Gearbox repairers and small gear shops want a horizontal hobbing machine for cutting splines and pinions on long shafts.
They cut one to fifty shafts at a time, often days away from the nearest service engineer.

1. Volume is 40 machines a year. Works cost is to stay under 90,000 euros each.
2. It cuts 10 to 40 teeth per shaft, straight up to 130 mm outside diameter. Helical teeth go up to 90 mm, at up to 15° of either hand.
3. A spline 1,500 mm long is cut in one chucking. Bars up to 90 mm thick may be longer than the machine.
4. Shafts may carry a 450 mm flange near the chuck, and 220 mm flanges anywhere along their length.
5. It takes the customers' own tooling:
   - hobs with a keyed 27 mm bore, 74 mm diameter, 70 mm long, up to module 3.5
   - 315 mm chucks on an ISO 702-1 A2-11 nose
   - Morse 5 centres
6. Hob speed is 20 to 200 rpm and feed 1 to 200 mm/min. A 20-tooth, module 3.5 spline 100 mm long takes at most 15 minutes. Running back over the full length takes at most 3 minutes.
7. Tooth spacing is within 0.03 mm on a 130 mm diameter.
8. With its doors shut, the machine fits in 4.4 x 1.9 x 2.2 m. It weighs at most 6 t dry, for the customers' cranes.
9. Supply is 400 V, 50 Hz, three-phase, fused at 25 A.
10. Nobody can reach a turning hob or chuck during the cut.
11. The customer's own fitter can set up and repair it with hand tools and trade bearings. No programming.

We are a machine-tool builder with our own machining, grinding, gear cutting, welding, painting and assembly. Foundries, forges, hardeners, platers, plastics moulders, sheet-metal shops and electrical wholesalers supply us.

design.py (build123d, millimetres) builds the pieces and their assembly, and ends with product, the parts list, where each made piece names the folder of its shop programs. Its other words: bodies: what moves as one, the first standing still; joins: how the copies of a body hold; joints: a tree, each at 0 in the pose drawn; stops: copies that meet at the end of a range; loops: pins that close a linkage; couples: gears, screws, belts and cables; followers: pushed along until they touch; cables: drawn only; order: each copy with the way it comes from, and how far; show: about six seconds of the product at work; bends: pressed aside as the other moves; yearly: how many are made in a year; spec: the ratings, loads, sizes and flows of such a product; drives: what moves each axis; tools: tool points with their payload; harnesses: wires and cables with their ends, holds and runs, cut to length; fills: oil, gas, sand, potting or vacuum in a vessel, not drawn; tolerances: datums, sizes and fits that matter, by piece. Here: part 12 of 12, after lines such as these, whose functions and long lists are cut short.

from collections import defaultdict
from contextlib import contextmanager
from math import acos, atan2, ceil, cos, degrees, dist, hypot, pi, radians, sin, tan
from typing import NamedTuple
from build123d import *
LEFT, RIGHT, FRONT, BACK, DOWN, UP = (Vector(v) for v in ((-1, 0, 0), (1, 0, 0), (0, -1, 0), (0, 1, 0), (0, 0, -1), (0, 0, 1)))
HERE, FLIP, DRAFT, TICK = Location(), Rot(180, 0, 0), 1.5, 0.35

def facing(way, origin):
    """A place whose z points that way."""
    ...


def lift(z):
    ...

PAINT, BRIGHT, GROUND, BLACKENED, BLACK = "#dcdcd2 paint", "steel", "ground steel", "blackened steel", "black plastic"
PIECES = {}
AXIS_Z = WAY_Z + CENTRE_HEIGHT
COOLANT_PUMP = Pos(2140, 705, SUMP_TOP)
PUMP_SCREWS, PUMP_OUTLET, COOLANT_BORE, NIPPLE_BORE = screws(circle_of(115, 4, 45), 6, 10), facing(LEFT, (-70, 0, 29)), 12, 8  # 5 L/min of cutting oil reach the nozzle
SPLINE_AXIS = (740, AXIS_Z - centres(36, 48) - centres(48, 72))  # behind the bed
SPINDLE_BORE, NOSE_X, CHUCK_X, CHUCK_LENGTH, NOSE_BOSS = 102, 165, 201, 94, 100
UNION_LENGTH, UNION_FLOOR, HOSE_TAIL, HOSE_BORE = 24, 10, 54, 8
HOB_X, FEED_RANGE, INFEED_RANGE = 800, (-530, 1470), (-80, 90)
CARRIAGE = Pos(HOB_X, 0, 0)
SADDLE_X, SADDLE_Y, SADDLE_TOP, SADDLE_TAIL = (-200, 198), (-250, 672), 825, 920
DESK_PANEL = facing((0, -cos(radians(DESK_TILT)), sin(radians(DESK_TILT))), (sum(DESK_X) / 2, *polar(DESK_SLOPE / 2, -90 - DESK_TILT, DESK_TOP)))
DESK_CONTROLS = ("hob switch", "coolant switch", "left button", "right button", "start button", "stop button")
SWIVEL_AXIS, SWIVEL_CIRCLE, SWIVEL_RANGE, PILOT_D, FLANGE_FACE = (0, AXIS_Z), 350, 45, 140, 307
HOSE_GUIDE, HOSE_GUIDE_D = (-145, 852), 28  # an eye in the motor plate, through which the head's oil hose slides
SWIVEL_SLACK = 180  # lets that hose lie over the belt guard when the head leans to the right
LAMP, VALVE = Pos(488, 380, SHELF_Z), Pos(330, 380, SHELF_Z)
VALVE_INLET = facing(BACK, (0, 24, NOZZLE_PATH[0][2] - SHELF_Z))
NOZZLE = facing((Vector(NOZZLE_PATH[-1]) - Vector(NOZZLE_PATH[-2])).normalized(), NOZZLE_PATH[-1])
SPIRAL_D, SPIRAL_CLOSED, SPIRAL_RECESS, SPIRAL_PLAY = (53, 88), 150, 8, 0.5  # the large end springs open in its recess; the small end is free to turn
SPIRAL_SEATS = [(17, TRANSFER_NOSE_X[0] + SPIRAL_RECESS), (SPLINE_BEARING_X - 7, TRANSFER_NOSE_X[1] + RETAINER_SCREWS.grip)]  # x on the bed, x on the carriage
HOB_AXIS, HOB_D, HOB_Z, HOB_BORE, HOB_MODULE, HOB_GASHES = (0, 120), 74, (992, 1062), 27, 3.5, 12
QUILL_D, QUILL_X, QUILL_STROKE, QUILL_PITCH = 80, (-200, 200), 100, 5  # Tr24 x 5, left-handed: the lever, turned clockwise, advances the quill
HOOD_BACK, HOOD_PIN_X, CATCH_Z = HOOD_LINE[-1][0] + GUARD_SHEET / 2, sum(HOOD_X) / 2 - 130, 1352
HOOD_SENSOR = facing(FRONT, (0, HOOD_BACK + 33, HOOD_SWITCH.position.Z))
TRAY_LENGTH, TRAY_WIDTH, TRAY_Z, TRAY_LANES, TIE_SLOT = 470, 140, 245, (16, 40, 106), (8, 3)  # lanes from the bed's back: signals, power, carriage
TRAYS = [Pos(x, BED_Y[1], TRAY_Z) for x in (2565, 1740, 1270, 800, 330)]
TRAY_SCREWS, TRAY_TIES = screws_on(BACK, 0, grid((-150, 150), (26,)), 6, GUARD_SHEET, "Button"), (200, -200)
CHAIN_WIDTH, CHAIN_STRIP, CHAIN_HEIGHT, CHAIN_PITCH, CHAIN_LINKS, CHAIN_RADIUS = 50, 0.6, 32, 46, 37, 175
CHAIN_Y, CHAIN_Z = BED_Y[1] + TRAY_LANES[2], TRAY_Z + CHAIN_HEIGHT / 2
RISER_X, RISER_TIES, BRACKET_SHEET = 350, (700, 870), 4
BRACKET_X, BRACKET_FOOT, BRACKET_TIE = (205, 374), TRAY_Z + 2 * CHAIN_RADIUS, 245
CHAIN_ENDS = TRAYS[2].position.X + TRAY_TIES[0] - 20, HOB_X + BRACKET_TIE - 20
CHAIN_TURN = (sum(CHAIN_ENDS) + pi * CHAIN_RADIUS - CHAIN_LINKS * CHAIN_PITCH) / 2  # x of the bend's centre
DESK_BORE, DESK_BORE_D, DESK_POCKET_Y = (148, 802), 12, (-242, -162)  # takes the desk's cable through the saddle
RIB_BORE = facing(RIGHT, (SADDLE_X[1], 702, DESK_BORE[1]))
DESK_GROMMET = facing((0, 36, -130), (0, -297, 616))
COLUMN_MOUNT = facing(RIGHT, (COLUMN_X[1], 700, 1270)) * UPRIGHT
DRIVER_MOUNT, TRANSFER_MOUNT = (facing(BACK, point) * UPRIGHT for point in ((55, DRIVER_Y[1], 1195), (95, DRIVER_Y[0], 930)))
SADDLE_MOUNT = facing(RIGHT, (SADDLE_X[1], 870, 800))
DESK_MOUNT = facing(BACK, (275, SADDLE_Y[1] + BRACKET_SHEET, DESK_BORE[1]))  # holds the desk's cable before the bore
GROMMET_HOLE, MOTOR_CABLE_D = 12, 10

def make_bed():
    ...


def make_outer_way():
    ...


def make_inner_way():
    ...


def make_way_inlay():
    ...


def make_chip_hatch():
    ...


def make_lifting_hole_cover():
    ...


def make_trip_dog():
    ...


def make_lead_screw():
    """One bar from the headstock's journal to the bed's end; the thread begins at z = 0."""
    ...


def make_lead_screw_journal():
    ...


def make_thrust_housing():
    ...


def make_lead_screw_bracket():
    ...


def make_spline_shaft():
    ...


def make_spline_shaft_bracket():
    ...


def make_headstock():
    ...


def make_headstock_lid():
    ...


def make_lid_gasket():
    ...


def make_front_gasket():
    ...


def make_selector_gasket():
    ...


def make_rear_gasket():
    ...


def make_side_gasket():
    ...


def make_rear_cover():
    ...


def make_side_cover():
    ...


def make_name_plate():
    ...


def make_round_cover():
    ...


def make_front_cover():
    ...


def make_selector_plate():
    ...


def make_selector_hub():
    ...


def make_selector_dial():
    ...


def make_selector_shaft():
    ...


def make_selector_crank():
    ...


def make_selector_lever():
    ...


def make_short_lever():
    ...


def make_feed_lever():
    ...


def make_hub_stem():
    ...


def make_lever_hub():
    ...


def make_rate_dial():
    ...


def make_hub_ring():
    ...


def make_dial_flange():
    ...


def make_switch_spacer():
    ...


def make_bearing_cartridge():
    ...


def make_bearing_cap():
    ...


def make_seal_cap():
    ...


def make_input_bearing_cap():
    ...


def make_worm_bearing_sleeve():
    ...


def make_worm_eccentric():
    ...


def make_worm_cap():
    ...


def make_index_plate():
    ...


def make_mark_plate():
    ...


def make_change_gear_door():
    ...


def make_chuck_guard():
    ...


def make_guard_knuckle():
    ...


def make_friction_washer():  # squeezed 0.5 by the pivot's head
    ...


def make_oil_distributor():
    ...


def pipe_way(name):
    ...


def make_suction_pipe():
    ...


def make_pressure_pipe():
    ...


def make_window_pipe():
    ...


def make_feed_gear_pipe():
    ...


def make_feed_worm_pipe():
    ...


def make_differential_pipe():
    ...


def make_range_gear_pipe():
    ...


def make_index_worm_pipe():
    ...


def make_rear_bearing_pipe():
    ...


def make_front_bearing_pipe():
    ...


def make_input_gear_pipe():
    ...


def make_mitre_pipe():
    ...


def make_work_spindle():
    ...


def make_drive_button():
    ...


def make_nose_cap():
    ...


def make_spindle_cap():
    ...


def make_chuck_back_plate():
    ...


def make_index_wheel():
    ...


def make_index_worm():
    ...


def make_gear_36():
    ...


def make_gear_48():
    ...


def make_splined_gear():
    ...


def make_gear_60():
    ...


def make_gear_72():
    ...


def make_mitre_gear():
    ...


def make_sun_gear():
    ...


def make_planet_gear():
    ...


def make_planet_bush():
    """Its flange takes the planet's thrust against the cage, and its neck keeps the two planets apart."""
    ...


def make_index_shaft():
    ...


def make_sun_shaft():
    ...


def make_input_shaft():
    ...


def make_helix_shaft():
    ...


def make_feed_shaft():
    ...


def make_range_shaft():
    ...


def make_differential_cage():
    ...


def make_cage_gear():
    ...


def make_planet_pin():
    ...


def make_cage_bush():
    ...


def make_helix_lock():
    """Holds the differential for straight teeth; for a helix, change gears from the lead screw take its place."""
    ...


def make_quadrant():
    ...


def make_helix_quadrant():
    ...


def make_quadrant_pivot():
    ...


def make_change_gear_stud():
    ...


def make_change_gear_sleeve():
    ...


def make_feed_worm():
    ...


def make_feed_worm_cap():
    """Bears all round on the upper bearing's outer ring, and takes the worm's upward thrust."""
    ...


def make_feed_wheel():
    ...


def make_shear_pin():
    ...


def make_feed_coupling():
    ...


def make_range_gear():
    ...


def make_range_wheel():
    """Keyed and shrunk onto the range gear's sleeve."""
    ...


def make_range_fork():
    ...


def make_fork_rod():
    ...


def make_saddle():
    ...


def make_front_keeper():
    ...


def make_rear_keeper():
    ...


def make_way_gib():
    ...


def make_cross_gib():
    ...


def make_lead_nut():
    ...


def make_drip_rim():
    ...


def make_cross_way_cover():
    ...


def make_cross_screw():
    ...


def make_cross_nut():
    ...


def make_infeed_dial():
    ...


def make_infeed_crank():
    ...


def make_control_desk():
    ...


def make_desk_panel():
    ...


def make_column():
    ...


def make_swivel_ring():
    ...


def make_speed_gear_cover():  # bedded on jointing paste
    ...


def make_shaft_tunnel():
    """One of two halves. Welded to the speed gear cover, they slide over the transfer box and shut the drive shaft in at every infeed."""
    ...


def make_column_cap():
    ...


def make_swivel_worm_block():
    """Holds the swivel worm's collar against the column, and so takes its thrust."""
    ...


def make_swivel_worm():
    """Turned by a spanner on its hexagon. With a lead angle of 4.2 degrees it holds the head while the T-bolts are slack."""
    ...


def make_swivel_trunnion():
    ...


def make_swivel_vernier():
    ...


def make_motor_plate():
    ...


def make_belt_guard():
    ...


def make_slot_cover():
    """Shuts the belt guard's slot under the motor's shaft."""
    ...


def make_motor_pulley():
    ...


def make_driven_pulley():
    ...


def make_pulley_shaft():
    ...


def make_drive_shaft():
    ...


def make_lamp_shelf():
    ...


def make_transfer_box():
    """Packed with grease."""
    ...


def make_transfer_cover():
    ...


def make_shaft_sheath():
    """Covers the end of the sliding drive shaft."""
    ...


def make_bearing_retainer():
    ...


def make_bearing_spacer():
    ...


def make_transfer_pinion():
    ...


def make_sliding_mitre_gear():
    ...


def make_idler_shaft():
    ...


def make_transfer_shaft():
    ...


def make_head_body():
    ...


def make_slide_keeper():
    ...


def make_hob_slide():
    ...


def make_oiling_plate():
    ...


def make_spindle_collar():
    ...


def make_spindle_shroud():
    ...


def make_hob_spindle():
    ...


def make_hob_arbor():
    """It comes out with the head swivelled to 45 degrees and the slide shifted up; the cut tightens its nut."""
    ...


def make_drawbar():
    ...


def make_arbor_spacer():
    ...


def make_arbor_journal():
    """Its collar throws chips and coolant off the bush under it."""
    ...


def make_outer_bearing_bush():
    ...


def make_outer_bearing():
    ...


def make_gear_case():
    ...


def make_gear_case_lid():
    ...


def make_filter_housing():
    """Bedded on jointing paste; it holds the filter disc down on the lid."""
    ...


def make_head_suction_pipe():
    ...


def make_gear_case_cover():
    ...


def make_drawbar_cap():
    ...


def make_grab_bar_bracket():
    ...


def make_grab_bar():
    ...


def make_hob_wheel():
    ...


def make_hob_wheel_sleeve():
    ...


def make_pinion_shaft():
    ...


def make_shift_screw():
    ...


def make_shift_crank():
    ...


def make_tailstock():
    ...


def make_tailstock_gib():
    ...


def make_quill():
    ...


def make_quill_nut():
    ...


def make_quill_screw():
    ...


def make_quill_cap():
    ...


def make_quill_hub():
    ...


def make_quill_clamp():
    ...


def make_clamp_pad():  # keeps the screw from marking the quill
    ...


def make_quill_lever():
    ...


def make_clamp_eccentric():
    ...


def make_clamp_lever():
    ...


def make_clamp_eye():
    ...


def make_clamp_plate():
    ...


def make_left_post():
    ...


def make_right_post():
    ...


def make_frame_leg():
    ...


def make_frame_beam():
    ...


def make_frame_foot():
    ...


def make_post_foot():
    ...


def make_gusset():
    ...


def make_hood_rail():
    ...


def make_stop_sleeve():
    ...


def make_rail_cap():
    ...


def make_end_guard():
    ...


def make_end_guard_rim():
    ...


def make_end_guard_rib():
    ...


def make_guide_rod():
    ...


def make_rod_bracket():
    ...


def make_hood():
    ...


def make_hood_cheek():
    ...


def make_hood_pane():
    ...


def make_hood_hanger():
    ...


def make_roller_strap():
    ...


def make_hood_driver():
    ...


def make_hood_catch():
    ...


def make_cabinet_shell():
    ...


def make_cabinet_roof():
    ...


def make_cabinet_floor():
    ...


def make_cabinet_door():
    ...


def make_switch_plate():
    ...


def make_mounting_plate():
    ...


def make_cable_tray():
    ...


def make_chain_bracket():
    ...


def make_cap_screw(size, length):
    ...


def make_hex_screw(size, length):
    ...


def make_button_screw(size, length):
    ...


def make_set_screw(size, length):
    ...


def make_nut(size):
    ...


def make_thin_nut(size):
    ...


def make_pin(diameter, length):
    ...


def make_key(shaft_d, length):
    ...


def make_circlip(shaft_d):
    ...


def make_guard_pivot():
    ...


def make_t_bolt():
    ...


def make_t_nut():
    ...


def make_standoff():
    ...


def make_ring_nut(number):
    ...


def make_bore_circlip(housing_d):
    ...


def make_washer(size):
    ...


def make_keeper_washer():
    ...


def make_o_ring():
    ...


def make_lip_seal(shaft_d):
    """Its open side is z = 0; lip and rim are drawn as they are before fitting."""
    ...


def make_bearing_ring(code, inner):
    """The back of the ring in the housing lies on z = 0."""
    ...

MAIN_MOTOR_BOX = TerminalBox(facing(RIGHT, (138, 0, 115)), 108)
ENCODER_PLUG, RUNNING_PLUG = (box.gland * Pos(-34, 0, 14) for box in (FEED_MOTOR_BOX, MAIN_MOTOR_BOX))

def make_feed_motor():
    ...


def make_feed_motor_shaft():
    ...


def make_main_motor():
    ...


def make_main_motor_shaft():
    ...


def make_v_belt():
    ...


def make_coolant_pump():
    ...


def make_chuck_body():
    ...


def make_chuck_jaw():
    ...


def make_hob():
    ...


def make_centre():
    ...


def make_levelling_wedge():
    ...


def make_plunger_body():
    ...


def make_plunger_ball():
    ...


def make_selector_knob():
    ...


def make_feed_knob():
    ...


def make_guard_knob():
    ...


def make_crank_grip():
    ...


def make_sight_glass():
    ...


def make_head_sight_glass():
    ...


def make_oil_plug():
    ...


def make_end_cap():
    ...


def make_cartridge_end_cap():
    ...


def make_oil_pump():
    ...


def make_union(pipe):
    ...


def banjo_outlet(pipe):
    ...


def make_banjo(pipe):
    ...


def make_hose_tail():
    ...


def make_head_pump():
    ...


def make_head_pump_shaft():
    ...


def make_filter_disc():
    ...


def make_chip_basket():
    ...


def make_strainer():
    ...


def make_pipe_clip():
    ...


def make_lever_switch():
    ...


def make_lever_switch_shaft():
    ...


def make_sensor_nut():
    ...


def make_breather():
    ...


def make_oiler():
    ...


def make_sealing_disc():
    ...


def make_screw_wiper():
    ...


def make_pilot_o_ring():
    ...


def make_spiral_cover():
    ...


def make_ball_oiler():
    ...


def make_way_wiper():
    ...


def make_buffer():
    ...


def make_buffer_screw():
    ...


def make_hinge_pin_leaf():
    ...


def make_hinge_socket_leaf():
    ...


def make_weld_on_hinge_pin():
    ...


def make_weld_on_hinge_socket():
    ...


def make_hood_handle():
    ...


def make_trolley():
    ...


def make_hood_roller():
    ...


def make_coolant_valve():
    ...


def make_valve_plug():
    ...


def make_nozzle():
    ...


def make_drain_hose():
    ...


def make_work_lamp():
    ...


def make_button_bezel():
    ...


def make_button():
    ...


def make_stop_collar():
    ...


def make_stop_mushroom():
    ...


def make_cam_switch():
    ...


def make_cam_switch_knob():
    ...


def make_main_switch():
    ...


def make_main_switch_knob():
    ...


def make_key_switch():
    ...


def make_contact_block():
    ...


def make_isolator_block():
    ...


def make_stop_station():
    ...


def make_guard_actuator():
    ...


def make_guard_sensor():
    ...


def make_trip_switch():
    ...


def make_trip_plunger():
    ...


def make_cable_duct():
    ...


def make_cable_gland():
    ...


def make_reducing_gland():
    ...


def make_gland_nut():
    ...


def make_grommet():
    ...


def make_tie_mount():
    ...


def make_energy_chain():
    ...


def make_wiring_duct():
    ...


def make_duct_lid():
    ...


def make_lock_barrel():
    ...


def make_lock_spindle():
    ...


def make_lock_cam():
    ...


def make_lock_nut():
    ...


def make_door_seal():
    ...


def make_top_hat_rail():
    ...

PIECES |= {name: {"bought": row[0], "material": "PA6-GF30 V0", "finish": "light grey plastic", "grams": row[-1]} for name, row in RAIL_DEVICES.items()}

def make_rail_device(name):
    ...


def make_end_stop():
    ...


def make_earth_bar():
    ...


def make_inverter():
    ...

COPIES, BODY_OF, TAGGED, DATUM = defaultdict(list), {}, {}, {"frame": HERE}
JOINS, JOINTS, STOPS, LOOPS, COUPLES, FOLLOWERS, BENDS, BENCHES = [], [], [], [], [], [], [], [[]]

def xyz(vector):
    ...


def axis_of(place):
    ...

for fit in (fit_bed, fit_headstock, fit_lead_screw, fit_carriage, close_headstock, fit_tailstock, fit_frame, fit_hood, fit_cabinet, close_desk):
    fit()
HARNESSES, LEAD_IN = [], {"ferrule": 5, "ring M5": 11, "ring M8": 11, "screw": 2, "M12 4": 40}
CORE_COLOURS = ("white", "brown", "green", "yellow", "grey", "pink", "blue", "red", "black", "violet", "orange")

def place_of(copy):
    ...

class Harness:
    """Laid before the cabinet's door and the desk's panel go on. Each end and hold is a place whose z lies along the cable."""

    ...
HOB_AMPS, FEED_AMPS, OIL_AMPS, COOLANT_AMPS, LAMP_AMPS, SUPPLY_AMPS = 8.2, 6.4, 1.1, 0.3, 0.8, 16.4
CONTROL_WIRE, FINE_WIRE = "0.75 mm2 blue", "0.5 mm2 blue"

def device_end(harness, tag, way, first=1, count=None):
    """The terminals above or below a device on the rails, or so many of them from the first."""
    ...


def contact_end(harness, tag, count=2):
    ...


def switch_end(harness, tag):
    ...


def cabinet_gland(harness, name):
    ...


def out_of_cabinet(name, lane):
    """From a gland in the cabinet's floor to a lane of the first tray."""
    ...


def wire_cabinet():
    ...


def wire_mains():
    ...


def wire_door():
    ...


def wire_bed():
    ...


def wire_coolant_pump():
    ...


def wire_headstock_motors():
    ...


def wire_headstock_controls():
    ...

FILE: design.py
def wire_carriage():
    lines, bracket = Harness("Carriage"), "Chain bracket-1"
    at, gland = lines.starts, cabinet_gland(lines, "desk")
    hob, turning, light, desk, hood = (device_end(lines, tag, DOWN, *pins) for tag, *pins in (("X1", 9, 4), ("X1", 7, 2), ("X2", 1, 2), ("X2", 3, 6), ("X2", 9, 4)))
    for end in (light, desk, hood):
        lines.run(end, at[end] + DOWN * 45, at[gland] + UP * 65, gland)
    corner, *way = out_of_cabinet("desk", 2)
    under = lines.fork(BACK, Vector(corner) + BACK * 100)
    lines.run(gland, corner, under)
    gland = cabinet_gland(lines, "hob")
    lines.run(hob, gland, out_of_cabinet("hob", 2)[0], under)
    lines.run(turning, at[turning] + DOWN * 30, at[gland] + UP * 55, gland)
    fixed = lines.tie("Cable tray-3", LEFT, (CHAIN_ENDS[0] + 20, CHAIN_Y, TRAY_Z + 14))
    trays = lines.in_trays(2, 17, at[fixed].X + 100)
    join = lines.tie("Cable tray-2", LEFT, (TRAYS[1].position.X + TRAY_TIES[1], CHAIN_Y, TRAY_Z + 14))
    lines.run(under, *way, *trays, join, fixed, cover="ties")
    pump = lines.end("pump", "fitting", COOLANT_PUMP * PUMP_OUTLET, "Coolant pump-1")
    lines.run(pump, at[pump] + LEFT * 140, at[join] + RIGHT * 60, join, bend=150)
    moving = lines.tie(bracket, LEFT, (HOB_X + BRACKET_TIE, CHAIN_Y, BRACKET_FOOT + 14))
    turn, riser = CHAIN_TURN - CHAIN_RADIUS, SADDLE_Y[1] + BRACKET_SHEET + 13
    lines.run(fixed, (turn, CHAIN_Y, at[fixed].Z), (turn, CHAIN_Y, at[moving].Z), moving, bend=CHAIN_RADIUS, chain=True)
    low, high = (lines.tie(bracket, UP, (HOB_X + RISER_X, riser, z)) for z in RISER_TIES)
    lines.run(moving, (at[low].X, CHAIN_Y, at[moving].Z), low, high, bend=90)
    column, motor = lines.on_mount(CARRIAGE * COLUMN_MOUNT, 1.5 * MOTOR_CABLE_D), lines.motor("Main motor-1", MAIN_MOTOR_BOX)
    lines.run(high, at[high] + UP * 100, at[column] + DOWN * 100, column, bend=200, slack=15)
    lines.run(column, at[column] + UP * 40, at[motor[0]] + Vector(70, 75, -40), at[motor[0]] + BACK * 65, *motor)
    contact = lines.end("running contact", "M12 4", place_of("Main motor-1") * RUNNING_PLUG, "Main motor-1")
    lines.run(column, at[column] + UP * 40, at[contact] + Vector(50, 55, -30), at[contact] + BACK * 45, contact)
    valve = lines.end("valve", "fitting", CARRIAGE * VALVE * VALVE_INLET, "Coolant valve-1")
    lamp = lines.end("lamp", "lead", CARRIAGE * LAMP * facing(BACK, (0, 8, 30)), "Work lamp-1")
    for end in (valve, lamp):
        lines.run(high, (at[end].X, CHAIN_Y, at[end].Z), end, bend=200, slack=70)

    sensor = lines.end("hood", "M12 4", CARRIAGE * HOOD_SENSOR * lift(-40) * FLIP, TAGGED["hood sensor"], exit=xyz(DOWN), fitted_in_place=True)
    at[sensor] += FRONT * 15 + DOWN * 25  # the plug is angled
    side, back, top = (lines.on_mount(CARRIAGE * place, 5) for place in (SADDLE_MOUNT, TRANSFER_MOUNT, DRIVER_MOUNT))
    lines.run(low, (at[low].X, riser + 10, at[side].Z), at[side] + FRONT * 50, side, (at[side].X, at[back].Y, at[side].Z), (at[back].X, at[back].Y, at[side].Z), back, at[back] + UP * 90, at[top] + DOWN * 120, top, bend=40, slack=5)
    lines.run(top, sensor, slack=25)
    x, z = HOB_X + DESK_BORE[0], DESK_BORE[1]
    jacket, rib = lines.end("jacket", "strip", facing(FRONT + DOWN, (x, -252, 737)), body="feed"), (CARRIAGE * RIB_BORE).position
    tie = lines.on_mount(CARRIAGE * DESK_MOUNT, 8)
    lines.run(low, (at[low].X, riser, z), tie, bend=70)
    lines.run(tie, at[tie] + LEFT * 20, rib + RIGHT * 20, (x, rib.Y, z), (x, -187, z), jacket, bend=32)
    ends = [contact_end(lines, name) for name in DESK_CONTROLS]
    trip = switch_end(lines, "trip plunger")
    last, corners, (y, z) = jacket, [(x, -295, 694)], (-295, 690)
    for branch in (ends[3::2], ends[2::2], [trip], ends[1::-1]):
        fork = lines.fork(LEFT, (at[branch[0]].X + 18, y, z))
        lines.run(last, *corners, fork, bend=20)
        for end in branch:
            if end == trip:
                grommet = CARRIAGE * DESK_GROMMET
                lines.run(fork, (at[end].X, y, z), (grommet * lift(-35)).position, (grommet * lift(30)).position, end, bend=20, cover="sleeve")
            else:
                lines.run(fork, at[end] - axis_of(DESK_PANEL) * 28, end, bend=15, slack=45)
        last, corners = fork, []
    nets = ("SAFE", "READY", "RUN", "COOL", "LEFT", "RIGHT")
    lines.motor_cable("4x2.5 chain cable", hob, motor[1], "hob", HOB_AMPS)
    lines.cable("2x0.5 chain cable", turning, contact, ("RUN", "TURNING"), 0.1)
    lines.cable("2x0.75 chain cable", light, lamp, ("+24V", "0V"), LAMP_AMPS, ("brown", "blue"))
    lines.cable("6x0.5 chain cable", desk, jacket, nets, 0.5)
    lines.cable("4x0.34 chain cable", hood, sensor, ("HOOD A1", "HOOD A2", "HOOD B1", "HOOD B2"), 0.1)
    lines.cable("black PU hose 16x12", pump, valve, (), 0, d=16)
    for name, colour, pins in zip(nets, CORE_COLOURS, ("right.1 left.1 hob.1", "start.1 trip.2", "start.2 coolant.1", "coolant.2", "left.2", "right.2")):
        lines.net(name, f"0.5 mm2 {colour}", 0.5, "jacket." + name, *pins.split())
    lines.net("HOB", FINE_WIRE, 0.5, "hob.2", "stop.1")
    lines.net("STOP", FINE_WIRE, 0.5, "stop.2", "trip.1")

def lay_head_hoses():
    """Their loops let the head swivel."""
    for name, kind, diameter, (start, *corners, end) in (
        ("Head oil feed", "black rubber hose", 16, ("head pump", (-90, 860, 1160), (-160, 880, 1040), (-240, 870, 1130), (*HOSE_GUIDE, 1260), (*HOSE_GUIDE, 1370), (-190, 680, 1570), (-200, 480, 1640), (-210, 318, 1566), "filter")),
        ("Head oil return", "brown PU hose", 16, ("overflow", (163, 225, 1325), (280, 225, 1220), (290, 240, 880), (290, 450, 880), "return")),
        ("Slide oil", "white nylon hose 6x4", 6, ("throttle", (-212, 80, 1282), (-140, 110, 1282), "drip")),
    ):
        hose = Harness(name)
        for tag in (start, end):
            mouth = lift(HOSE_TAIL) if diameter > 6 else banjo_outlet(diameter) * lift(UNION_LENGTH)
            hose.end(tag, "fitting", place_of(TAGGED[tag]) * mouth, TAGGED[tag])
        hose.run(start, *[CARRIAGE.position + corner for corner in corners], end, bend=7 * diameter, slack=SWIVEL_SLACK * (end == "filter"))
        hose.cable(kind, start, end, (), 0, d=diameter)


for wire in (wire_cabinet, wire_mains, wire_door, wire_bed, wire_coolant_pump, wire_headstock_motors, wire_headstock_controls, wire_carriage, lay_head_hoses):
    wire()


def placed(piece, name):
    return [place * piece for place in COPIES[name]]


if __name__ == "__main__":
    assembly = Compound(children=[
        *placed(make_bed(), "Bed"),  # Bed
        *placed(make_outer_way(), "Outer way"),  # Outer way
        *placed(make_inner_way(), "Inner way"),  # Inner way
        *placed(make_way_inlay(), "Way inlay"),  # Way inlay
        *placed(make_chip_hatch(), "Chip hatch"),  # Chip hatch
        *placed(make_lifting_hole_cover(), "Lifting hole cover"),  # Lifting hole cover
        *placed(make_trip_dog(), "Trip dog"),  # Trip dog
        *placed(make_lead_screw(), "Lead screw"),  # Lead screw
        *placed(make_lead_screw_journal(), "Lead screw journal"),  # Lead screw journal
        *placed(make_thrust_housing(), "Thrust housing"),  # Thrust housing
        *placed(make_lead_screw_bracket(), "Lead screw bracket"),  # Lead screw bracket
        *placed(make_spline_shaft(), "Spline shaft"),  # Spline shaft
        *placed(make_spline_shaft_bracket(), "Spline shaft bracket"),  # Spline shaft bracket
        *placed(make_headstock(), "Headstock"),  # Headstock
        *placed(make_headstock_lid(), "Headstock lid"),  # Headstock lid
        *placed(make_lid_gasket(), "Lid gasket"),  # Lid gasket
        *placed(make_front_gasket(), "Front gasket"),  # Front gasket
        *placed(make_selector_gasket(), "Selector gasket"),  # Selector gasket
        *placed(make_rear_gasket(), "Rear gasket"),  # Rear gasket
        *placed(make_side_gasket(), "Side gasket"),  # Side gasket
        *placed(make_rear_cover(), "Rear cover"),  # Rear cover
        *placed(make_side_cover(), "Side cover"),  # Side cover
        *placed(make_name_plate(), "Name plate"),  # Name plate
        *placed(make_round_cover(), "Round cover"),  # Round cover
        *placed(make_front_cover(), "Front cover"),  # Front cover
        *placed(make_selector_plate(), "Selector plate"),  # Selector plate
        *placed(make_selector_hub(), "Selector hub"),  # Selector hub
        *placed(make_selector_dial(), "Selector dial"),  # Selector dial
        *placed(make_selector_shaft(), "Selector shaft"),  # Selector shaft
        *placed(make_selector_crank(), "Selector crank"),  # Selector crank
        *placed(make_selector_lever(), "Selector lever"),  # Selector lever
        *placed(make_short_lever(), "Short lever"),  # Short lever
        *placed(make_feed_lever(), "Feed lever"),  # Feed lever
        *placed(make_hub_stem(), "Hub stem"),  # Hub stem
        *placed(make_lever_hub(), "Lever hub"),  # Lever hub
        *placed(make_rate_dial(), "Rate dial"),  # Rate dial
        *placed(make_hub_ring(), "Hub ring"),  # Hub ring
        *placed(make_dial_flange(), "Dial flange"),  # Dial flange
        *placed(make_switch_spacer(), "Switch spacer"),  # Switch spacer
        *placed(make_bearing_cartridge(), "Bearing cartridge"),  # Bearing cartridge
        *placed(make_bearing_cap(), "Bearing cap"),  # Bearing cap
        *placed(make_seal_cap(), "Seal cap"),  # Seal cap
        *placed(make_input_bearing_cap(), "Input bearing cap"),  # Input bearing cap
        *placed(make_worm_bearing_sleeve(), "Worm bearing sleeve"),  # Worm bearing sleeve
        *placed(make_worm_cap(), "Worm cap"),  # Worm cap
        *placed(make_worm_eccentric(), "Worm eccentric"),  # Worm eccentric
        *placed(make_index_plate(), "Index plate"),  # Index plate
        *placed(make_mark_plate(), "Mark plate"),  # Mark plate
        *placed(make_change_gear_door(), "Change gear door"),  # Change gear door
        *placed(make_chuck_guard(), "Chuck guard"),  # Chuck guard
        *placed(make_guard_knuckle(), "Guard knuckle"),  # Guard knuckle
        *placed(make_friction_washer(), "Friction washer"),  # Friction washer
        *placed(make_oil_distributor(), "Oil distributor"),  # Oil distributor
        *placed(make_suction_pipe(), "Suction pipe"),  # Suction pipe
        *placed(make_pressure_pipe(), "Pressure pipe"),  # Pressure pipe
        *placed(make_window_pipe(), "Window pipe"),  # Window pipe
        *placed(make_feed_gear_pipe(), "Feed gear pipe"),  # Feed gear pipe
        *placed(make_feed_worm_pipe(), "Feed worm pipe"),  # Feed worm pipe
        *placed(make_differential_pipe(), "Differential pipe"),  # Differential pipe
        *placed(make_range_gear_pipe(), "Range gear pipe"),  # Range gear pipe
        *placed(make_input_gear_pipe(), "Input gear pipe"),  # Input gear pipe
        *placed(make_index_worm_pipe(), "Index worm pipe"),  # Index worm pipe
        *placed(make_rear_bearing_pipe(), "Rear bearing pipe"),  # Rear bearing pipe
        *placed(make_front_bearing_pipe(), "Front bearing pipe"),  # Front bearing pipe
        *placed(make_mitre_pipe(), "Mitre pipe"),  # Mitre pipe
        *placed(make_work_spindle(), "Work spindle"),  # Work spindle
        *placed(make_drive_button(), "Drive button"),  # Drive button
        *placed(make_nose_cap(), "Nose cap"),  # Nose cap
        *placed(make_spindle_cap(), "Spindle cap"),  # Spindle cap
        *placed(make_chuck_back_plate(), "Chuck back plate"),  # Chuck back plate
        *placed(make_index_wheel(), "Index wheel"),  # Index wheel
        *placed(make_index_worm(), "Index worm"),  # Index worm
        *placed(make_gear_36(), "Gear 36"),  # Gear 36
        *placed(make_gear_48(), "Gear 48"),  # Gear 48
        *placed(make_splined_gear(), "Splined gear"),  # Splined gear
        *placed(make_gear_60(), "Gear 60"),  # Gear 60
        *placed(make_gear_72(), "Gear 72"),  # Gear 72
        *placed(make_mitre_gear(), "Mitre gear"),  # Mitre gear
        *placed(make_sun_gear(), "Sun gear"),  # Sun gear
        *placed(make_planet_gear(), "Planet gear"),  # Planet gear
        *placed(make_planet_bush(), "Planet bush"),  # Planet bush
        *placed(make_index_shaft(), "Index shaft"),  # Index shaft
        *placed(make_sun_shaft(), "Sun shaft"),  # Sun shaft
        *placed(make_input_shaft(), "Input shaft"),  # Input shaft
        *placed(make_helix_shaft(), "Helix shaft"),  # Helix shaft
        *placed(make_feed_shaft(), "Feed shaft"),  # Feed shaft
        *placed(make_range_shaft(), "Range shaft"),  # Range shaft
        *placed(make_differential_cage(), "Differential cage"),  # Differential cage
        *placed(make_cage_gear(), "Cage gear"),  # Cage gear
        *placed(make_planet_pin(), "Planet pin"),  # Planet pin
        *placed(make_cage_bush(), "Cage bush"),  # Cage bush
        *placed(make_helix_lock(), "Helix lock"),  # Helix lock
        *placed(make_quadrant(), "Quadrant"),  # Quadrant
        *placed(make_helix_quadrant(), "Helix quadrant"),  # Helix quadrant
        *placed(make_quadrant_pivot(), "Quadrant pivot"),  # Quadrant pivot
        *placed(make_change_gear_stud(), "Change gear stud"),  # Change gear stud
        *placed(make_change_gear_sleeve(), "Change gear sleeve"),  # Change gear sleeve
        *placed(make_feed_worm(), "Feed worm"),  # Feed worm
        *placed(make_feed_wheel(), "Feed wheel"),  # Feed wheel
        *placed(make_feed_worm_cap(), "Feed worm cap"),  # Feed worm cap
        *placed(make_shear_pin(), "Shear pin"),  # Shear pin
        *placed(make_feed_coupling(), "Feed coupling"),  # Feed coupling
        *placed(make_range_gear(), "Range gear"),  # Range gear
        *placed(make_range_wheel(), "Range wheel"),  # Range wheel
        *placed(make_range_fork(), "Range fork"),  # Range fork
        *placed(make_fork_rod(), "Fork rod"),  # Fork rod
        *placed(make_saddle(), "Saddle"),  # Saddle
        *placed(make_front_keeper(), "Front keeper"),  # Front keeper
        *placed(make_rear_keeper(), "Rear keeper"),  # Rear keeper
        *placed(make_way_gib(), "Way gib"),  # Way gib
        *placed(make_cross_gib(), "Cross gib"),  # Cross gib
        *placed(make_lead_nut(), "Lead nut"),  # Lead nut
        *placed(make_drip_rim(), "Drip rim"),  # Drip rim
        *placed(make_cross_way_cover(), "Cross way cover"),  # Cross way cover
        *placed(make_cross_screw(), "Cross screw"),  # Cross screw
        *placed(make_cross_nut(), "Cross nut"),  # Cross nut
        *placed(make_infeed_dial(), "Infeed dial"),  # Infeed dial
        *placed(make_infeed_crank(), "Infeed crank"),  # Infeed crank
        *placed(make_control_desk(), "Control desk"),  # Control desk
        *placed(make_desk_panel(), "Desk panel"),  # Desk panel
        *placed(make_column(), "Column"),  # Column
        *placed(make_swivel_ring(), "Swivel ring"),  # Swivel ring
        *placed(make_speed_gear_cover(), "Speed gear cover"),  # Speed gear cover
        *placed(make_column_cap(), "Column cap"),  # Column cap
        *placed(make_swivel_worm_block(), "Swivel worm block"),  # Swivel worm block
        *placed(make_swivel_worm(), "Swivel worm"),  # Swivel worm
        *placed(make_swivel_trunnion(), "Swivel trunnion"),  # Swivel trunnion
        *placed(make_swivel_vernier(), "Swivel vernier"),  # Swivel vernier
        *placed(make_motor_plate(), "Motor plate"),  # Motor plate
        *placed(make_belt_guard(), "Belt guard"),  # Belt guard
        *placed(make_slot_cover(), "Slot cover"),  # Slot cover
        *placed(make_shaft_tunnel(), "Shaft tunnel"),  # Shaft tunnel
        *placed(make_motor_pulley(), "Motor pulley"),  # Motor pulley
        *placed(make_driven_pulley(), "Driven pulley"),  # Driven pulley
        *placed(make_pulley_shaft(), "Pulley shaft"),  # Pulley shaft
        *placed(make_drive_shaft(), "Drive shaft"),  # Drive shaft
        *placed(make_lamp_shelf(), "Lamp shelf"),  # Lamp shelf
        *placed(make_transfer_box(), "Transfer box"),  # Transfer box
        *placed(make_transfer_cover(), "Transfer cover"),  # Transfer cover
        *placed(make_shaft_sheath(), "Shaft sheath"),  # Shaft sheath
        *placed(make_bearing_retainer(), "Bearing retainer"),  # Bearing retainer
        *placed(make_bearing_spacer(), "Bearing spacer"),  # Bearing spacer
        *placed(make_transfer_pinion(), "Transfer pinion"),  # Transfer pinion
        *placed(make_sliding_mitre_gear(), "Sliding mitre gear"),  # Sliding mitre gear
        *placed(make_idler_shaft(), "Idler shaft"),  # Idler shaft
        *placed(make_transfer_shaft(), "Transfer shaft"),  # Transfer shaft
        *placed(make_head_body(), "Head body"),  # Head body
        *placed(make_slide_keeper(), "Slide keeper"),  # Slide keeper
        *placed(make_hob_slide(), "Hob slide"),  # Hob slide
        *placed(make_oiling_plate(), "Oiling plate"),  # Oiling plate
        *placed(make_spindle_collar(), "Spindle collar"),  # Spindle collar
        *placed(make_spindle_shroud(), "Spindle shroud"),  # Spindle shroud
        *placed(make_hob_spindle(), "Hob spindle"),  # Hob spindle
        *placed(make_hob_arbor(), "Hob arbor"),  # Hob arbor
        *placed(make_drawbar(), "Drawbar"),  # Drawbar
        *placed(make_arbor_spacer(), "Arbor spacer"),  # Arbor spacer
        *placed(make_arbor_journal(), "Arbor journal"),  # Arbor journal
        *placed(make_outer_bearing_bush(), "Outer bearing bush"),  # Outer bearing bush
        *placed(make_outer_bearing(), "Outer bearing"),  # Outer bearing
        *placed(make_gear_case(), "Gear case"),  # Gear case
        *placed(make_gear_case_lid(), "Gear case lid"),  # Gear case lid
        *placed(make_filter_housing(), "Filter housing"),  # Filter housing
        *placed(make_head_suction_pipe(), "Head suction pipe"),  # Head suction pipe
        *placed(make_gear_case_cover(), "Gear case cover"),  # Gear case cover
        *placed(make_drawbar_cap(), "Drawbar cap"),  # Drawbar cap
        *placed(make_grab_bar_bracket(), "Grab bar bracket"),  # Grab bar bracket
        *placed(make_grab_bar(), "Grab bar"),  # Grab bar
        *placed(make_hob_wheel(), "Hob wheel"),  # Hob wheel
        *placed(make_hob_wheel_sleeve(), "Hob wheel sleeve"),  # Hob wheel sleeve
        *placed(make_pinion_shaft(), "Pinion shaft"),  # Pinion shaft
        *placed(make_shift_screw(), "Shift screw"),  # Shift screw
        *placed(make_shift_crank(), "Shift crank"),  # Shift crank
        *placed(make_tailstock(), "Tailstock"),  # Tailstock
        *placed(make_tailstock_gib(), "Tailstock gib"),  # Tailstock gib
        *placed(make_quill(), "Quill"),  # Quill
        *placed(make_quill_nut(), "Quill nut"),  # Quill nut
        *placed(make_quill_screw(), "Quill screw"),  # Quill screw
        *placed(make_quill_cap(), "Quill cap"),  # Quill cap
        *placed(make_quill_hub(), "Quill hub"),  # Quill hub
        *placed(make_quill_clamp(), "Quill clamp"),  # Quill clamp
        *placed(make_clamp_pad(), "Clamp pad"),  # Clamp pad
        *placed(make_quill_lever(), "Quill lever"),  # Quill lever
        *placed(make_clamp_eccentric(), "Clamp eccentric"),  # Clamp eccentric
        *placed(make_clamp_lever(), "Clamp lever"),  # Clamp lever
        *placed(make_clamp_eye(), "Clamp eye"),  # Clamp eye
        *placed(make_clamp_plate(), "Clamp plate"),  # Clamp plate
        *placed(make_left_post(), "Left post"),  # Left post
        *placed(make_right_post(), "Right post"),  # Right post
        *placed(make_frame_leg(), "Frame leg"),  # Frame leg
        *placed(make_frame_beam(), "Frame beam"),  # Frame beam
        *placed(make_frame_foot(), "Frame foot"),  # Frame foot
        *placed(make_post_foot(), "Post foot"),  # Post foot
        *placed(make_gusset(), "Gusset"),  # Gusset
        *placed(make_hood_rail(), "Hood rail"),  # Hood rail
        *placed(make_stop_sleeve(), "Stop sleeve"),  # Stop sleeve
        *placed(make_rail_cap(), "Rail cap"),  # Rail cap
        *placed(make_end_guard(), "End guard"),  # End guard
        *placed(make_end_guard_rim(), "End guard rim"),  # End guard rim
        *placed(make_end_guard_rib(), "End guard rib"),  # End guard rib
        *placed(make_guide_rod(), "Guide rod"),  # Guide rod
        *placed(make_rod_bracket(), "Rod bracket"),  # Rod bracket
        *placed(make_hood(), "Hood"),  # Hood
        *placed(make_hood_cheek(), "Hood cheek"),  # Hood cheek
        *placed(make_hood_pane(), "Hood pane"),  # Hood pane
        *placed(make_hood_hanger(), "Hood hanger"),  # Hood hanger
        *placed(make_roller_strap(), "Roller strap"),  # Roller strap
        *placed(make_hood_driver(), "Hood driver"),  # Hood driver
        *placed(make_hood_catch(), "Hood catch"),  # Hood catch
        *placed(make_cabinet_shell(), "Cabinet shell"),  # Cabinet shell
        *placed(make_cabinet_roof(), "Cabinet roof"),  # Cabinet roof
        *placed(make_cabinet_floor(), "Cabinet floor"),  # Cabinet floor
        *placed(make_cabinet_door(), "Cabinet door"),  # Cabinet door
        *placed(make_switch_plate(), "Switch plate"),  # Switch plate
        *placed(make_mounting_plate(), "Mounting plate"),  # Mounting plate
        *placed(make_cable_tray(), "Cable tray"),  # Cable tray
        *placed(make_chain_bracket(), "Chain bracket"),  # Chain bracket
        *placed(make_guard_pivot(), "Guard pivot"),  # Guard pivot
        *placed(make_t_bolt(), "T-bolt"),  # T-bolt
        *placed(make_t_nut(), "T-nut"),  # T-nut
        *placed(make_standoff(), "Standoff"),  # Standoff
        *placed(make_keeper_washer(), "Keeper washer"),  # Keeper washer
        *placed(make_feed_motor(), "Feed motor"),  # Feed motor
        *placed(make_feed_motor_shaft(), "Feed motor shaft"),  # Feed motor shaft
        *placed(make_main_motor(), "Main motor"),  # Main motor
        *placed(make_main_motor_shaft(), "Main motor shaft"),  # Main motor shaft
        *placed(make_v_belt(), "V-belt"),  # V-belt
        *placed(make_coolant_pump(), "Coolant pump"),  # Coolant pump
        *placed(make_chuck_body(), "Chuck body"),  # Chuck body
        *placed(make_chuck_jaw(), "Chuck jaw"),  # Chuck jaw
        *placed(make_hob(), "Hob"),  # Hob
        *placed(make_centre(), "Centre"),  # Centre
        *placed(make_levelling_wedge(), "Levelling wedge"),  # Levelling wedge
        *placed(make_plunger_body(), "Plunger body"),  # Plunger body
        *placed(make_plunger_ball(), "Plunger ball"),  # Plunger ball
        *placed(make_selector_knob(), "Selector knob"),  # Selector knob
        *placed(make_feed_knob(), "Feed knob"),  # Feed knob
        *placed(make_guard_knob(), "Guard knob"),  # Guard knob
        *placed(make_crank_grip(), "Crank grip"),  # Crank grip
        *placed(make_sight_glass(), "Sight glass"),  # Sight glass
        *placed(make_head_sight_glass(), "Head sight glass"),  # Head sight glass
        *placed(make_oil_plug(), "Oil plug"),  # Oil plug
        *placed(make_end_cap(), "End cap"),  # End cap
        *placed(make_cartridge_end_cap(), "Cartridge end cap"),  # Cartridge end cap
        *placed(make_oil_pump(), "Oil pump"),  # Oil pump
        *placed(make_strainer(), "Strainer"),  # Strainer
        *placed(make_head_pump(), "Head pump"),  # Head pump
        *placed(make_head_pump_shaft(), "Head pump shaft"),  # Head pump shaft
        *placed(make_filter_disc(), "Filter disc"),  # Filter disc
        *placed(make_chip_basket(), "Chip basket"),  # Chip basket
        *placed(make_pipe_clip(), "Pipe clip"),  # Pipe clip
        *placed(make_lever_switch(), "Lever switch"),  # Lever switch
        *placed(make_lever_switch(), "Potentiometer"),  # Potentiometer
        *placed(make_lever_switch_shaft(), "Lever switch shaft"),  # Lever switch shaft
        *placed(make_lever_switch_shaft(), "Potentiometer shaft"),  # Potentiometer shaft
        *placed(make_sensor_nut(), "Sensor nut"),  # Sensor nut
        *placed(make_breather(), "Breather"),  # Breather
        *placed(make_oiler(), "Oiler"),  # Oiler
        *placed(make_ball_oiler(), "Ball oiler"),  # Ball oiler
        *placed(make_sealing_disc(), "Sealing disc"),  # Sealing disc
        *placed(make_screw_wiper(), "Screw wiper"),  # Screw wiper
        *placed(make_pilot_o_ring(), "Pilot O-ring"),  # Pilot O-ring
        *placed(make_spiral_cover(), "Spiral cover"),  # Spiral cover
        *placed(make_way_wiper(), "Way wiper"),  # Way wiper
        *placed(make_buffer(), "Buffer"),  # Buffer
        *placed(make_buffer_screw(), "Buffer screw"),  # Buffer screw
        *placed(make_hinge_pin_leaf(), "Hinge pin leaf"),  # Hinge pin leaf
        *placed(make_hinge_socket_leaf(), "Hinge socket leaf"),  # Hinge socket leaf
        *placed(make_weld_on_hinge_pin(), "Weld-on hinge pin"),  # Weld-on hinge pin
        *placed(make_weld_on_hinge_socket(), "Weld-on hinge socket"),  # Weld-on hinge socket
        *placed(make_hood_handle(), "Hood handle"),  # Hood handle
        *placed(make_trolley(), "Trolley"),  # Trolley
        *placed(make_hood_roller(), "Hood roller"),  # Hood roller
        *placed(make_coolant_valve(), "Coolant valve"),  # Coolant valve
        *placed(make_valve_plug(), "Valve plug"),  # Valve plug
        *placed(make_nozzle(), "Nozzle"),  # Nozzle
        *placed(make_drain_hose(), "Drain hose"),  # Drain hose
        *placed(make_work_lamp(), "Work lamp"),  # Work lamp
        *placed(make_button_bezel(), "Button bezel"),  # Button bezel
        *placed(make_button(), "Black button"),  # Black button
        *placed(make_button(), "Red button"),  # Red button
        *placed(make_stop_collar(), "Stop collar"),  # Stop collar
        *placed(make_stop_mushroom(), "Stop mushroom"),  # Stop mushroom
        *placed(make_cam_switch(), "Cam switch"),  # Cam switch
        *placed(make_cam_switch_knob(), "Cam switch knob"),  # Cam switch knob
        *placed(make_main_switch(), "Main switch"),  # Main switch
        *placed(make_main_switch_knob(), "Main switch knob"),  # Main switch knob
        *placed(make_key_switch(), "Key switch"),  # Key switch
        *placed(make_contact_block(), "Contact block"),  # Contact block
        *placed(make_isolator_block(), "Isolator block"),  # Isolator block
        *placed(make_stop_station(), "Stop station"),  # Stop station
        *placed(make_guard_actuator(), "Guard actuator"),  # Guard actuator
        *placed(make_guard_sensor(), "Guard sensor"),  # Guard sensor
        *placed(make_trip_switch(), "Trip switch"),  # Trip switch
        *placed(make_trip_plunger(), "Trip plunger"),  # Trip plunger
        *placed(make_cable_duct(), "Cable duct"),  # Cable duct
        *placed(make_cable_gland(), "Cable gland"),  # Cable gland
        *placed(make_reducing_gland(), "Reducing gland"),  # Reducing gland
        *placed(make_gland_nut(), "Gland nut"),  # Gland nut
        *placed(make_grommet(), "Grommet"),  # Grommet
        *placed(make_tie_mount(), "Tie mount"),  # Tie mount
        *placed(make_energy_chain(), "Energy chain"),  # Energy chain
        *placed(make_wiring_duct(), "Wiring duct"),  # Wiring duct
        *placed(make_duct_lid(), "Duct lid"),  # Duct lid
        *placed(make_lock_barrel(), "Lock barrel"),  # Lock barrel
        *placed(make_lock_spindle(), "Lock spindle"),  # Lock spindle
        *placed(make_lock_cam(), "Lock cam"),  # Lock cam
        *placed(make_lock_nut(), "Lock nut"),  # Lock nut
        *placed(make_door_seal(), "Door seal"),  # Door seal
        *placed(make_top_hat_rail(), "Top-hat rail"),  # Top-hat rail
        *placed(make_end_stop(), "End stop"),  # End stop
        *placed(make_earth_bar(), "Earth bar"),  # Earth bar
        *placed(make_inverter(), "Inverter"),  # Inverter
        *placed(make_bearing_ring("6010", inner=False), "Bearing 6010 housing ring"),  # Bearing 6010 housing ring
        *placed(make_bearing_ring("6010", inner=True), "Bearing 6010 shaft ring"),  # Bearing 6010 shaft ring
        *placed(make_bearing_ring("6206", inner=False), "Bearing 6206 housing ring"),  # Bearing 6206 housing ring
        *placed(make_bearing_ring("6206", inner=True), "Bearing 6206 shaft ring"),  # Bearing 6206 shaft ring
        *placed(make_bearing_ring("30206", inner=False), "Bearing 30206 housing ring"),  # Bearing 30206 housing ring
        *placed(make_bearing_ring("30206", inner=True), "Bearing 30206 shaft ring"),  # Bearing 30206 shaft ring
        *placed(make_bearing_ring("30208", inner=False), "Bearing 30208 housing ring"),  # Bearing 30208 housing ring
        *placed(make_bearing_ring("30208", inner=True), "Bearing 30208 shaft ring"),  # Bearing 30208 shaft ring
        *placed(make_bearing_ring("30210", inner=False), "Bearing 30210 housing ring"),  # Bearing 30210 housing ring
        *placed(make_bearing_ring("30210", inner=True), "Bearing 30210 shaft ring"),  # Bearing 30210 shaft ring
        *placed(make_bearing_ring("51104", inner=False), "Bearing 51104 housing ring"),  # Bearing 51104 housing ring
        *placed(make_bearing_ring("51104", inner=True), "Bearing 51104 shaft ring"),  # Bearing 51104 shaft ring
        *placed(make_bearing_ring("51128", inner=False), "Bearing 51128 housing ring"),  # Bearing 51128 housing ring
        *placed(make_bearing_ring("51128", inner=True), "Bearing 51128 shaft ring"),  # Bearing 51128 shaft ring
        *placed(make_bearing_ring("NN3024", inner=False), "Bearing NN3024 housing ring"),  # Bearing NN3024 housing ring
        *placed(make_bearing_ring("NN3024", inner=True), "Bearing NN3024 shaft ring"),  # Bearing NN3024 shaft ring
        *placed(make_bearing_ring("NN3030", inner=False), "Bearing NN3030 housing ring"),  # Bearing NN3030 housing ring
        *placed(make_bearing_ring("NN3030", inner=True), "Bearing NN3030 shaft ring"),  # Bearing NN3030 shaft ring
        *placed(make_bore_circlip(62), "Bore circlip 62"),  # Bore circlip 62
        *placed(make_rail_device("Breaker"), "Breaker"),  # Breaker
        *placed(make_button_screw(4, 8), "Button screw M4x8"),  # Button screw M4x8
        *placed(make_button_screw(5, 10), "Button screw M5x10"),  # Button screw M5x10
        *placed(make_button_screw(5, 16), "Button screw M5x16"),  # Button screw M5x16
        *placed(make_button_screw(6, 10), "Button screw M6x10"),  # Button screw M6x10
        *placed(make_cap_screw(4, 30), "Cap screw M4x30"),  # Cap screw M4x30
        *placed(make_cap_screw(6, 16), "Cap screw M6x16"),  # Cap screw M6x16
        *placed(make_cap_screw(6, 20), "Cap screw M6x20"),  # Cap screw M6x20
        *placed(make_cap_screw(6, 30), "Cap screw M6x30"),  # Cap screw M6x30
        *placed(make_cap_screw(8, 16), "Cap screw M8x16"),  # Cap screw M8x16
        *placed(make_cap_screw(8, 20), "Cap screw M8x20"),  # Cap screw M8x20
        *placed(make_cap_screw(8, 35), "Cap screw M8x35"),  # Cap screw M8x35
        *placed(make_cap_screw(8, 60), "Cap screw M8x60"),  # Cap screw M8x60
        *placed(make_cap_screw(10, 25), "Cap screw M10x25"),  # Cap screw M10x25
        *placed(make_cap_screw(10, 35), "Cap screw M10x35"),  # Cap screw M10x35
        *placed(make_cap_screw(12, 30), "Cap screw M12x30"),  # Cap screw M12x30
        *placed(make_cap_screw(12, 90), "Cap screw M12x90"),  # Cap screw M12x90
        *placed(make_cap_screw(20, 40), "Cap screw M20x40"),  # Cap screw M20x40
        *placed(make_circlip(18), "Circlip 18"),  # Circlip 18
        *placed(make_circlip(20), "Circlip 20"),  # Circlip 20
        *placed(make_circlip(30), "Circlip 30"),  # Circlip 30
        *placed(make_circlip(50), "Circlip 50"),  # Circlip 50
        *placed(make_circlip(65), "Circlip 65"),  # Circlip 65
        *placed(make_rail_device("Contactor"), "Contactor"),  # Contactor
        *placed(make_rail_device("Control breaker"), "Control breaker"),  # Control breaker
        *placed(make_hex_screw(12, 40), "Hex screw M12x40"),  # Hex screw M12x40
        *placed(make_hex_screw(12, 60), "Hex screw M12x60"),  # Hex screw M12x60
        *placed(make_hex_screw(16, 55), "Hex screw M16x55"),  # Hex screw M16x55
        *placed(make_hex_screw(16, 100), "Hex screw M16x100"),  # Hex screw M16x100
        *placed(make_hex_screw(24, 70), "Hex screw M24x70"),  # Hex screw M24x70
        *placed(make_key(20, 20), "Key 6x6x20"),  # Key 6x6x20
        *placed(make_key(27, 56), "Key 7x7x56"),  # Key 7x7x56
        *placed(make_key(30, 25), "Key 8x7x25"),  # Key 8x7x25
        *placed(make_key(65, 45), "Key 18x11x45"),  # Key 18x11x45
        *placed(make_key(130, 63), "Key 20x8x63"),  # Key 20x8x63
        *placed(make_lip_seal(30), "Lip seal 30"),  # Lip seal 30
        *placed(make_lip_seal(36), "Lip seal 36"),  # Lip seal 36
        *placed(make_lip_seal(50), "Lip seal 50"),  # Lip seal 50
        *placed(make_lip_seal(62), "Lip seal 62"),  # Lip seal 62
        *placed(make_lip_seal(110), "Lip seal 110"),  # Lip seal 110
        *placed(make_nut(4), "Nut M4"),  # Nut M4
        *placed(make_nut(5), "Nut M5"),  # Nut M5
        *placed(make_nut(8), "Nut M8"),  # Nut M8
        *placed(make_nut(12), "Nut M12"),  # Nut M12
        *placed(make_o_ring(), "O-ring"),  # O-ring
        *placed(make_pin(6, 28), "Pin 6x28"),  # Pin 6x28
        *placed(make_pin(6, 50), "Pin 6x50"),  # Pin 6x50
        *placed(make_pin(10, 45), "Pin 10x45"),  # Pin 10x45
        *placed(make_pin(16, 80), "Pin 16x80"),  # Pin 16x80
        *placed(make_rail_device("Power supply"), "Power supply"),  # Power supply
        *placed(make_rail_device("Pump breaker"), "Pump breaker"),  # Pump breaker
        *placed(make_ring_nut(6), "Ring nut KM6"),  # Ring nut KM6
        *placed(make_ring_nut(8), "Ring nut KM8"),  # Ring nut KM8
        *placed(make_ring_nut(10), "Ring nut KM10"),  # Ring nut KM10
        *placed(make_ring_nut(24), "Ring nut KM24"),  # Ring nut KM24
        *placed(make_ring_nut(26), "Ring nut KM26"),  # Ring nut KM26
        *placed(make_ring_nut(28), "Ring nut KM28"),  # Ring nut KM28
        *placed(make_rail_device("Safety relay"), "Safety relay"),  # Safety relay
        *placed(make_set_screw(8, 10), "Set screw M8x10"),  # Set screw M8x10
        *placed(make_set_screw(8, 20), "Set screw M8x20"),  # Set screw M8x20
        *placed(make_rail_device("Terminal row"), "Terminal row"),  # Terminal row
        *placed(make_thin_nut(16), "Thin nut M16"),  # Thin nut M16
        *placed(make_nut(24), "Nut M24"),  # Nut M24
        *placed(make_union(6), "Union 6"),  # Union 6
        *placed(make_union(12), "Union 12"),  # Union 12
        *placed(make_banjo(6), "Banjo 6"),  # Banjo 6
        *placed(make_banjo(12), "Banjo 12"),  # Banjo 12
        *placed(make_hose_tail(), "Hose tail"),  # Hose tail
        *placed(make_washer(16), "Washer M16"),  # Washer M16
    ])

HOB_RPM, FEED_SPEED = 108, 3.8  # at the rated speeds of the motors; mm a second in the slow range

product = {
    "name": "Horizontal spline hobbing machine 250 x 2000",
    "yearly": 40,
    "pieces": PIECES,
    "bodies": {body: [copy for copy, home in BODY_OF.items() if home == body] for body in DATUM},
    "joins": JOINS,
    "joints": JOINTS,
    "stops": STOPS,
    "loops": LOOPS,
    "couples": COUPLES,
    "followers": FOLLOWERS,
    "bends": BENDS,
    "cables": [  # the coils of both spiral covers, which open and close round the spline shaft as the carriage travels
        {"d": sum(SPIRAL_D) / 2, "finish": BLACKENED, "through": [["frame", [fixed + way * SPIRAL_CLOSED, *SPLINE_AXIS], [way, 0, 0]], ["feed", [HOB_X + moving - way * SPIRAL_RECESS, *SPLINE_AXIS], [way, 0, 0]]]}
        for (fixed, moving), way in zip(SPIRAL_SEATS, (1, -1))
    ],
    "drives": [
        {"joint": "hob", "by": ["Main motor-1", "Main motor shaft-1"], "rated": 320, "peak": 640, "speed": 6 * HOB_RPM, "brake": False},
        {"joint": "feed", "by": ["Feed motor-1", "Feed motor shaft-1"], "rated": 20000, "peak": 30000, "speed": FEED_SPEED, "brake": False},
    ],
    "tools": [
        {"on": "Chuck body-1", "at": [CHUCK_X + CHUCK_LENGTH, 0, AXIS_Z], "payload_kg": 300},
        {"on": "Hob arbor-1", "at": [HOB_X, HOB_AXIS[1], sum(HOB_Z) / 2], "payload_kg": 10},
    ],
    "fills": [{"in": vessel, "of": "mineral oil", "litres": litres} for vessel, litres in (("Headstock-1", 60), ("Bed-1", 150), ("Column-1", 9), ("Gear case-1", 8))],
    # Each pair is put together and aligned: the headstock by a test bar along the ways, cases and covers by mandrels through their bearing seats, the others by their spigots.
    # Then its two pin holes are reamed through both pieces, which are marked and stay a pair.
    "tolerances": {
        "together": [
            ["Bed", "Headstock"], ["Transfer box", "Transfer cover"], ["Gear case", "Gear case lid"],
            ["Head body", "Gear case"], ["Swivel trunnion", "Head body"], ["Lead screw", "Lead screw journal"],
        ],
    },
    "harnesses": HARNESSES,
    "order": BENCHES[0],
    "show": [
        {"move": {"feed": 500, "quill lever": 7200, "swivel worm": 560, "hood": 900}, "seconds": 1.4},
        {"move": {"swivel worm": 0, "infeed crank": -2880, "shift crank": 1800, "hood": HOB_X - HOOD_PIN_X + 500}, "seconds": 1.1},
        {"move": {"hob": -7200, "feed": -350, "hood": HOB_X - HOOD_PIN_X - 350}, "seconds": 3, "steady": True},
        {"move": {"infeed crank": 0}, "seconds": 0.5},
    ],

    "spec": {
        "size": [3950, 1700, 1965],
        "grams": 5200e3,
        "volts": 400,
        "watts": 9500,
        "mates": [
            ["Work spindle-1", "A2-11 nose"], ["Chuck back plate-1", "A2-11 chuck"], ["Hob spindle-1", "MT4 socket"], ["Hob arbor-1", "MT4 shank"],
            ["Quill-1", "MT5 socket"], ["Bed-1", "T-slot 10"], ["Headstock-1", "IEC 100 B5 bell"], ["Desk panel-1", "22 hole"],
        ],
        "flows": [
            {"of": "oil", "bar": 2, "in": xyz(pipe_way("Suction pipe")[-1] + BACK * 5), "out": xyz(pipe_way("Index worm pipe")[-1] + LEFT * 3), "bore": 3.5},
            {"of": "oil", "bar": 0.3, "in": xyz((CARRIAGE * VALVE * VALVE_INLET * lift(-3)).position), "out": xyz((CARRIAGE * NOZZLE * lift(35)).position), "open": {"coolant valve": 0}, "shut": {"coolant valve": 90}, "bore": 7.5},
        ],
        "work": [
            {"drive": "feed", "by": "motor", "out": "feed", "travel": FEED_RANGE[1] - FEED_RANGE[0], "newtons": 20000, "rated": 20000},
            {"drive": "infeed crank", "by": "hand", "out": "infeed", "travel": INFEED_RANGE[1] - INFEED_RANGE[0], "newtons": 2500},
            {"drive": "quill lever", "by": "hand", "out": "quill", "travel": QUILL_STROKE, "newtons": 5000},
            {"drive": "swivel worm", "by": "arm", "out": "swivel", "travel": 2 * SWIVEL_RANGE},
        ],
        "loads": [{"joint": "hob", "newton_metres": 320}, {"joint": "work spindle", "newton_metres": 1500}],
    },
}
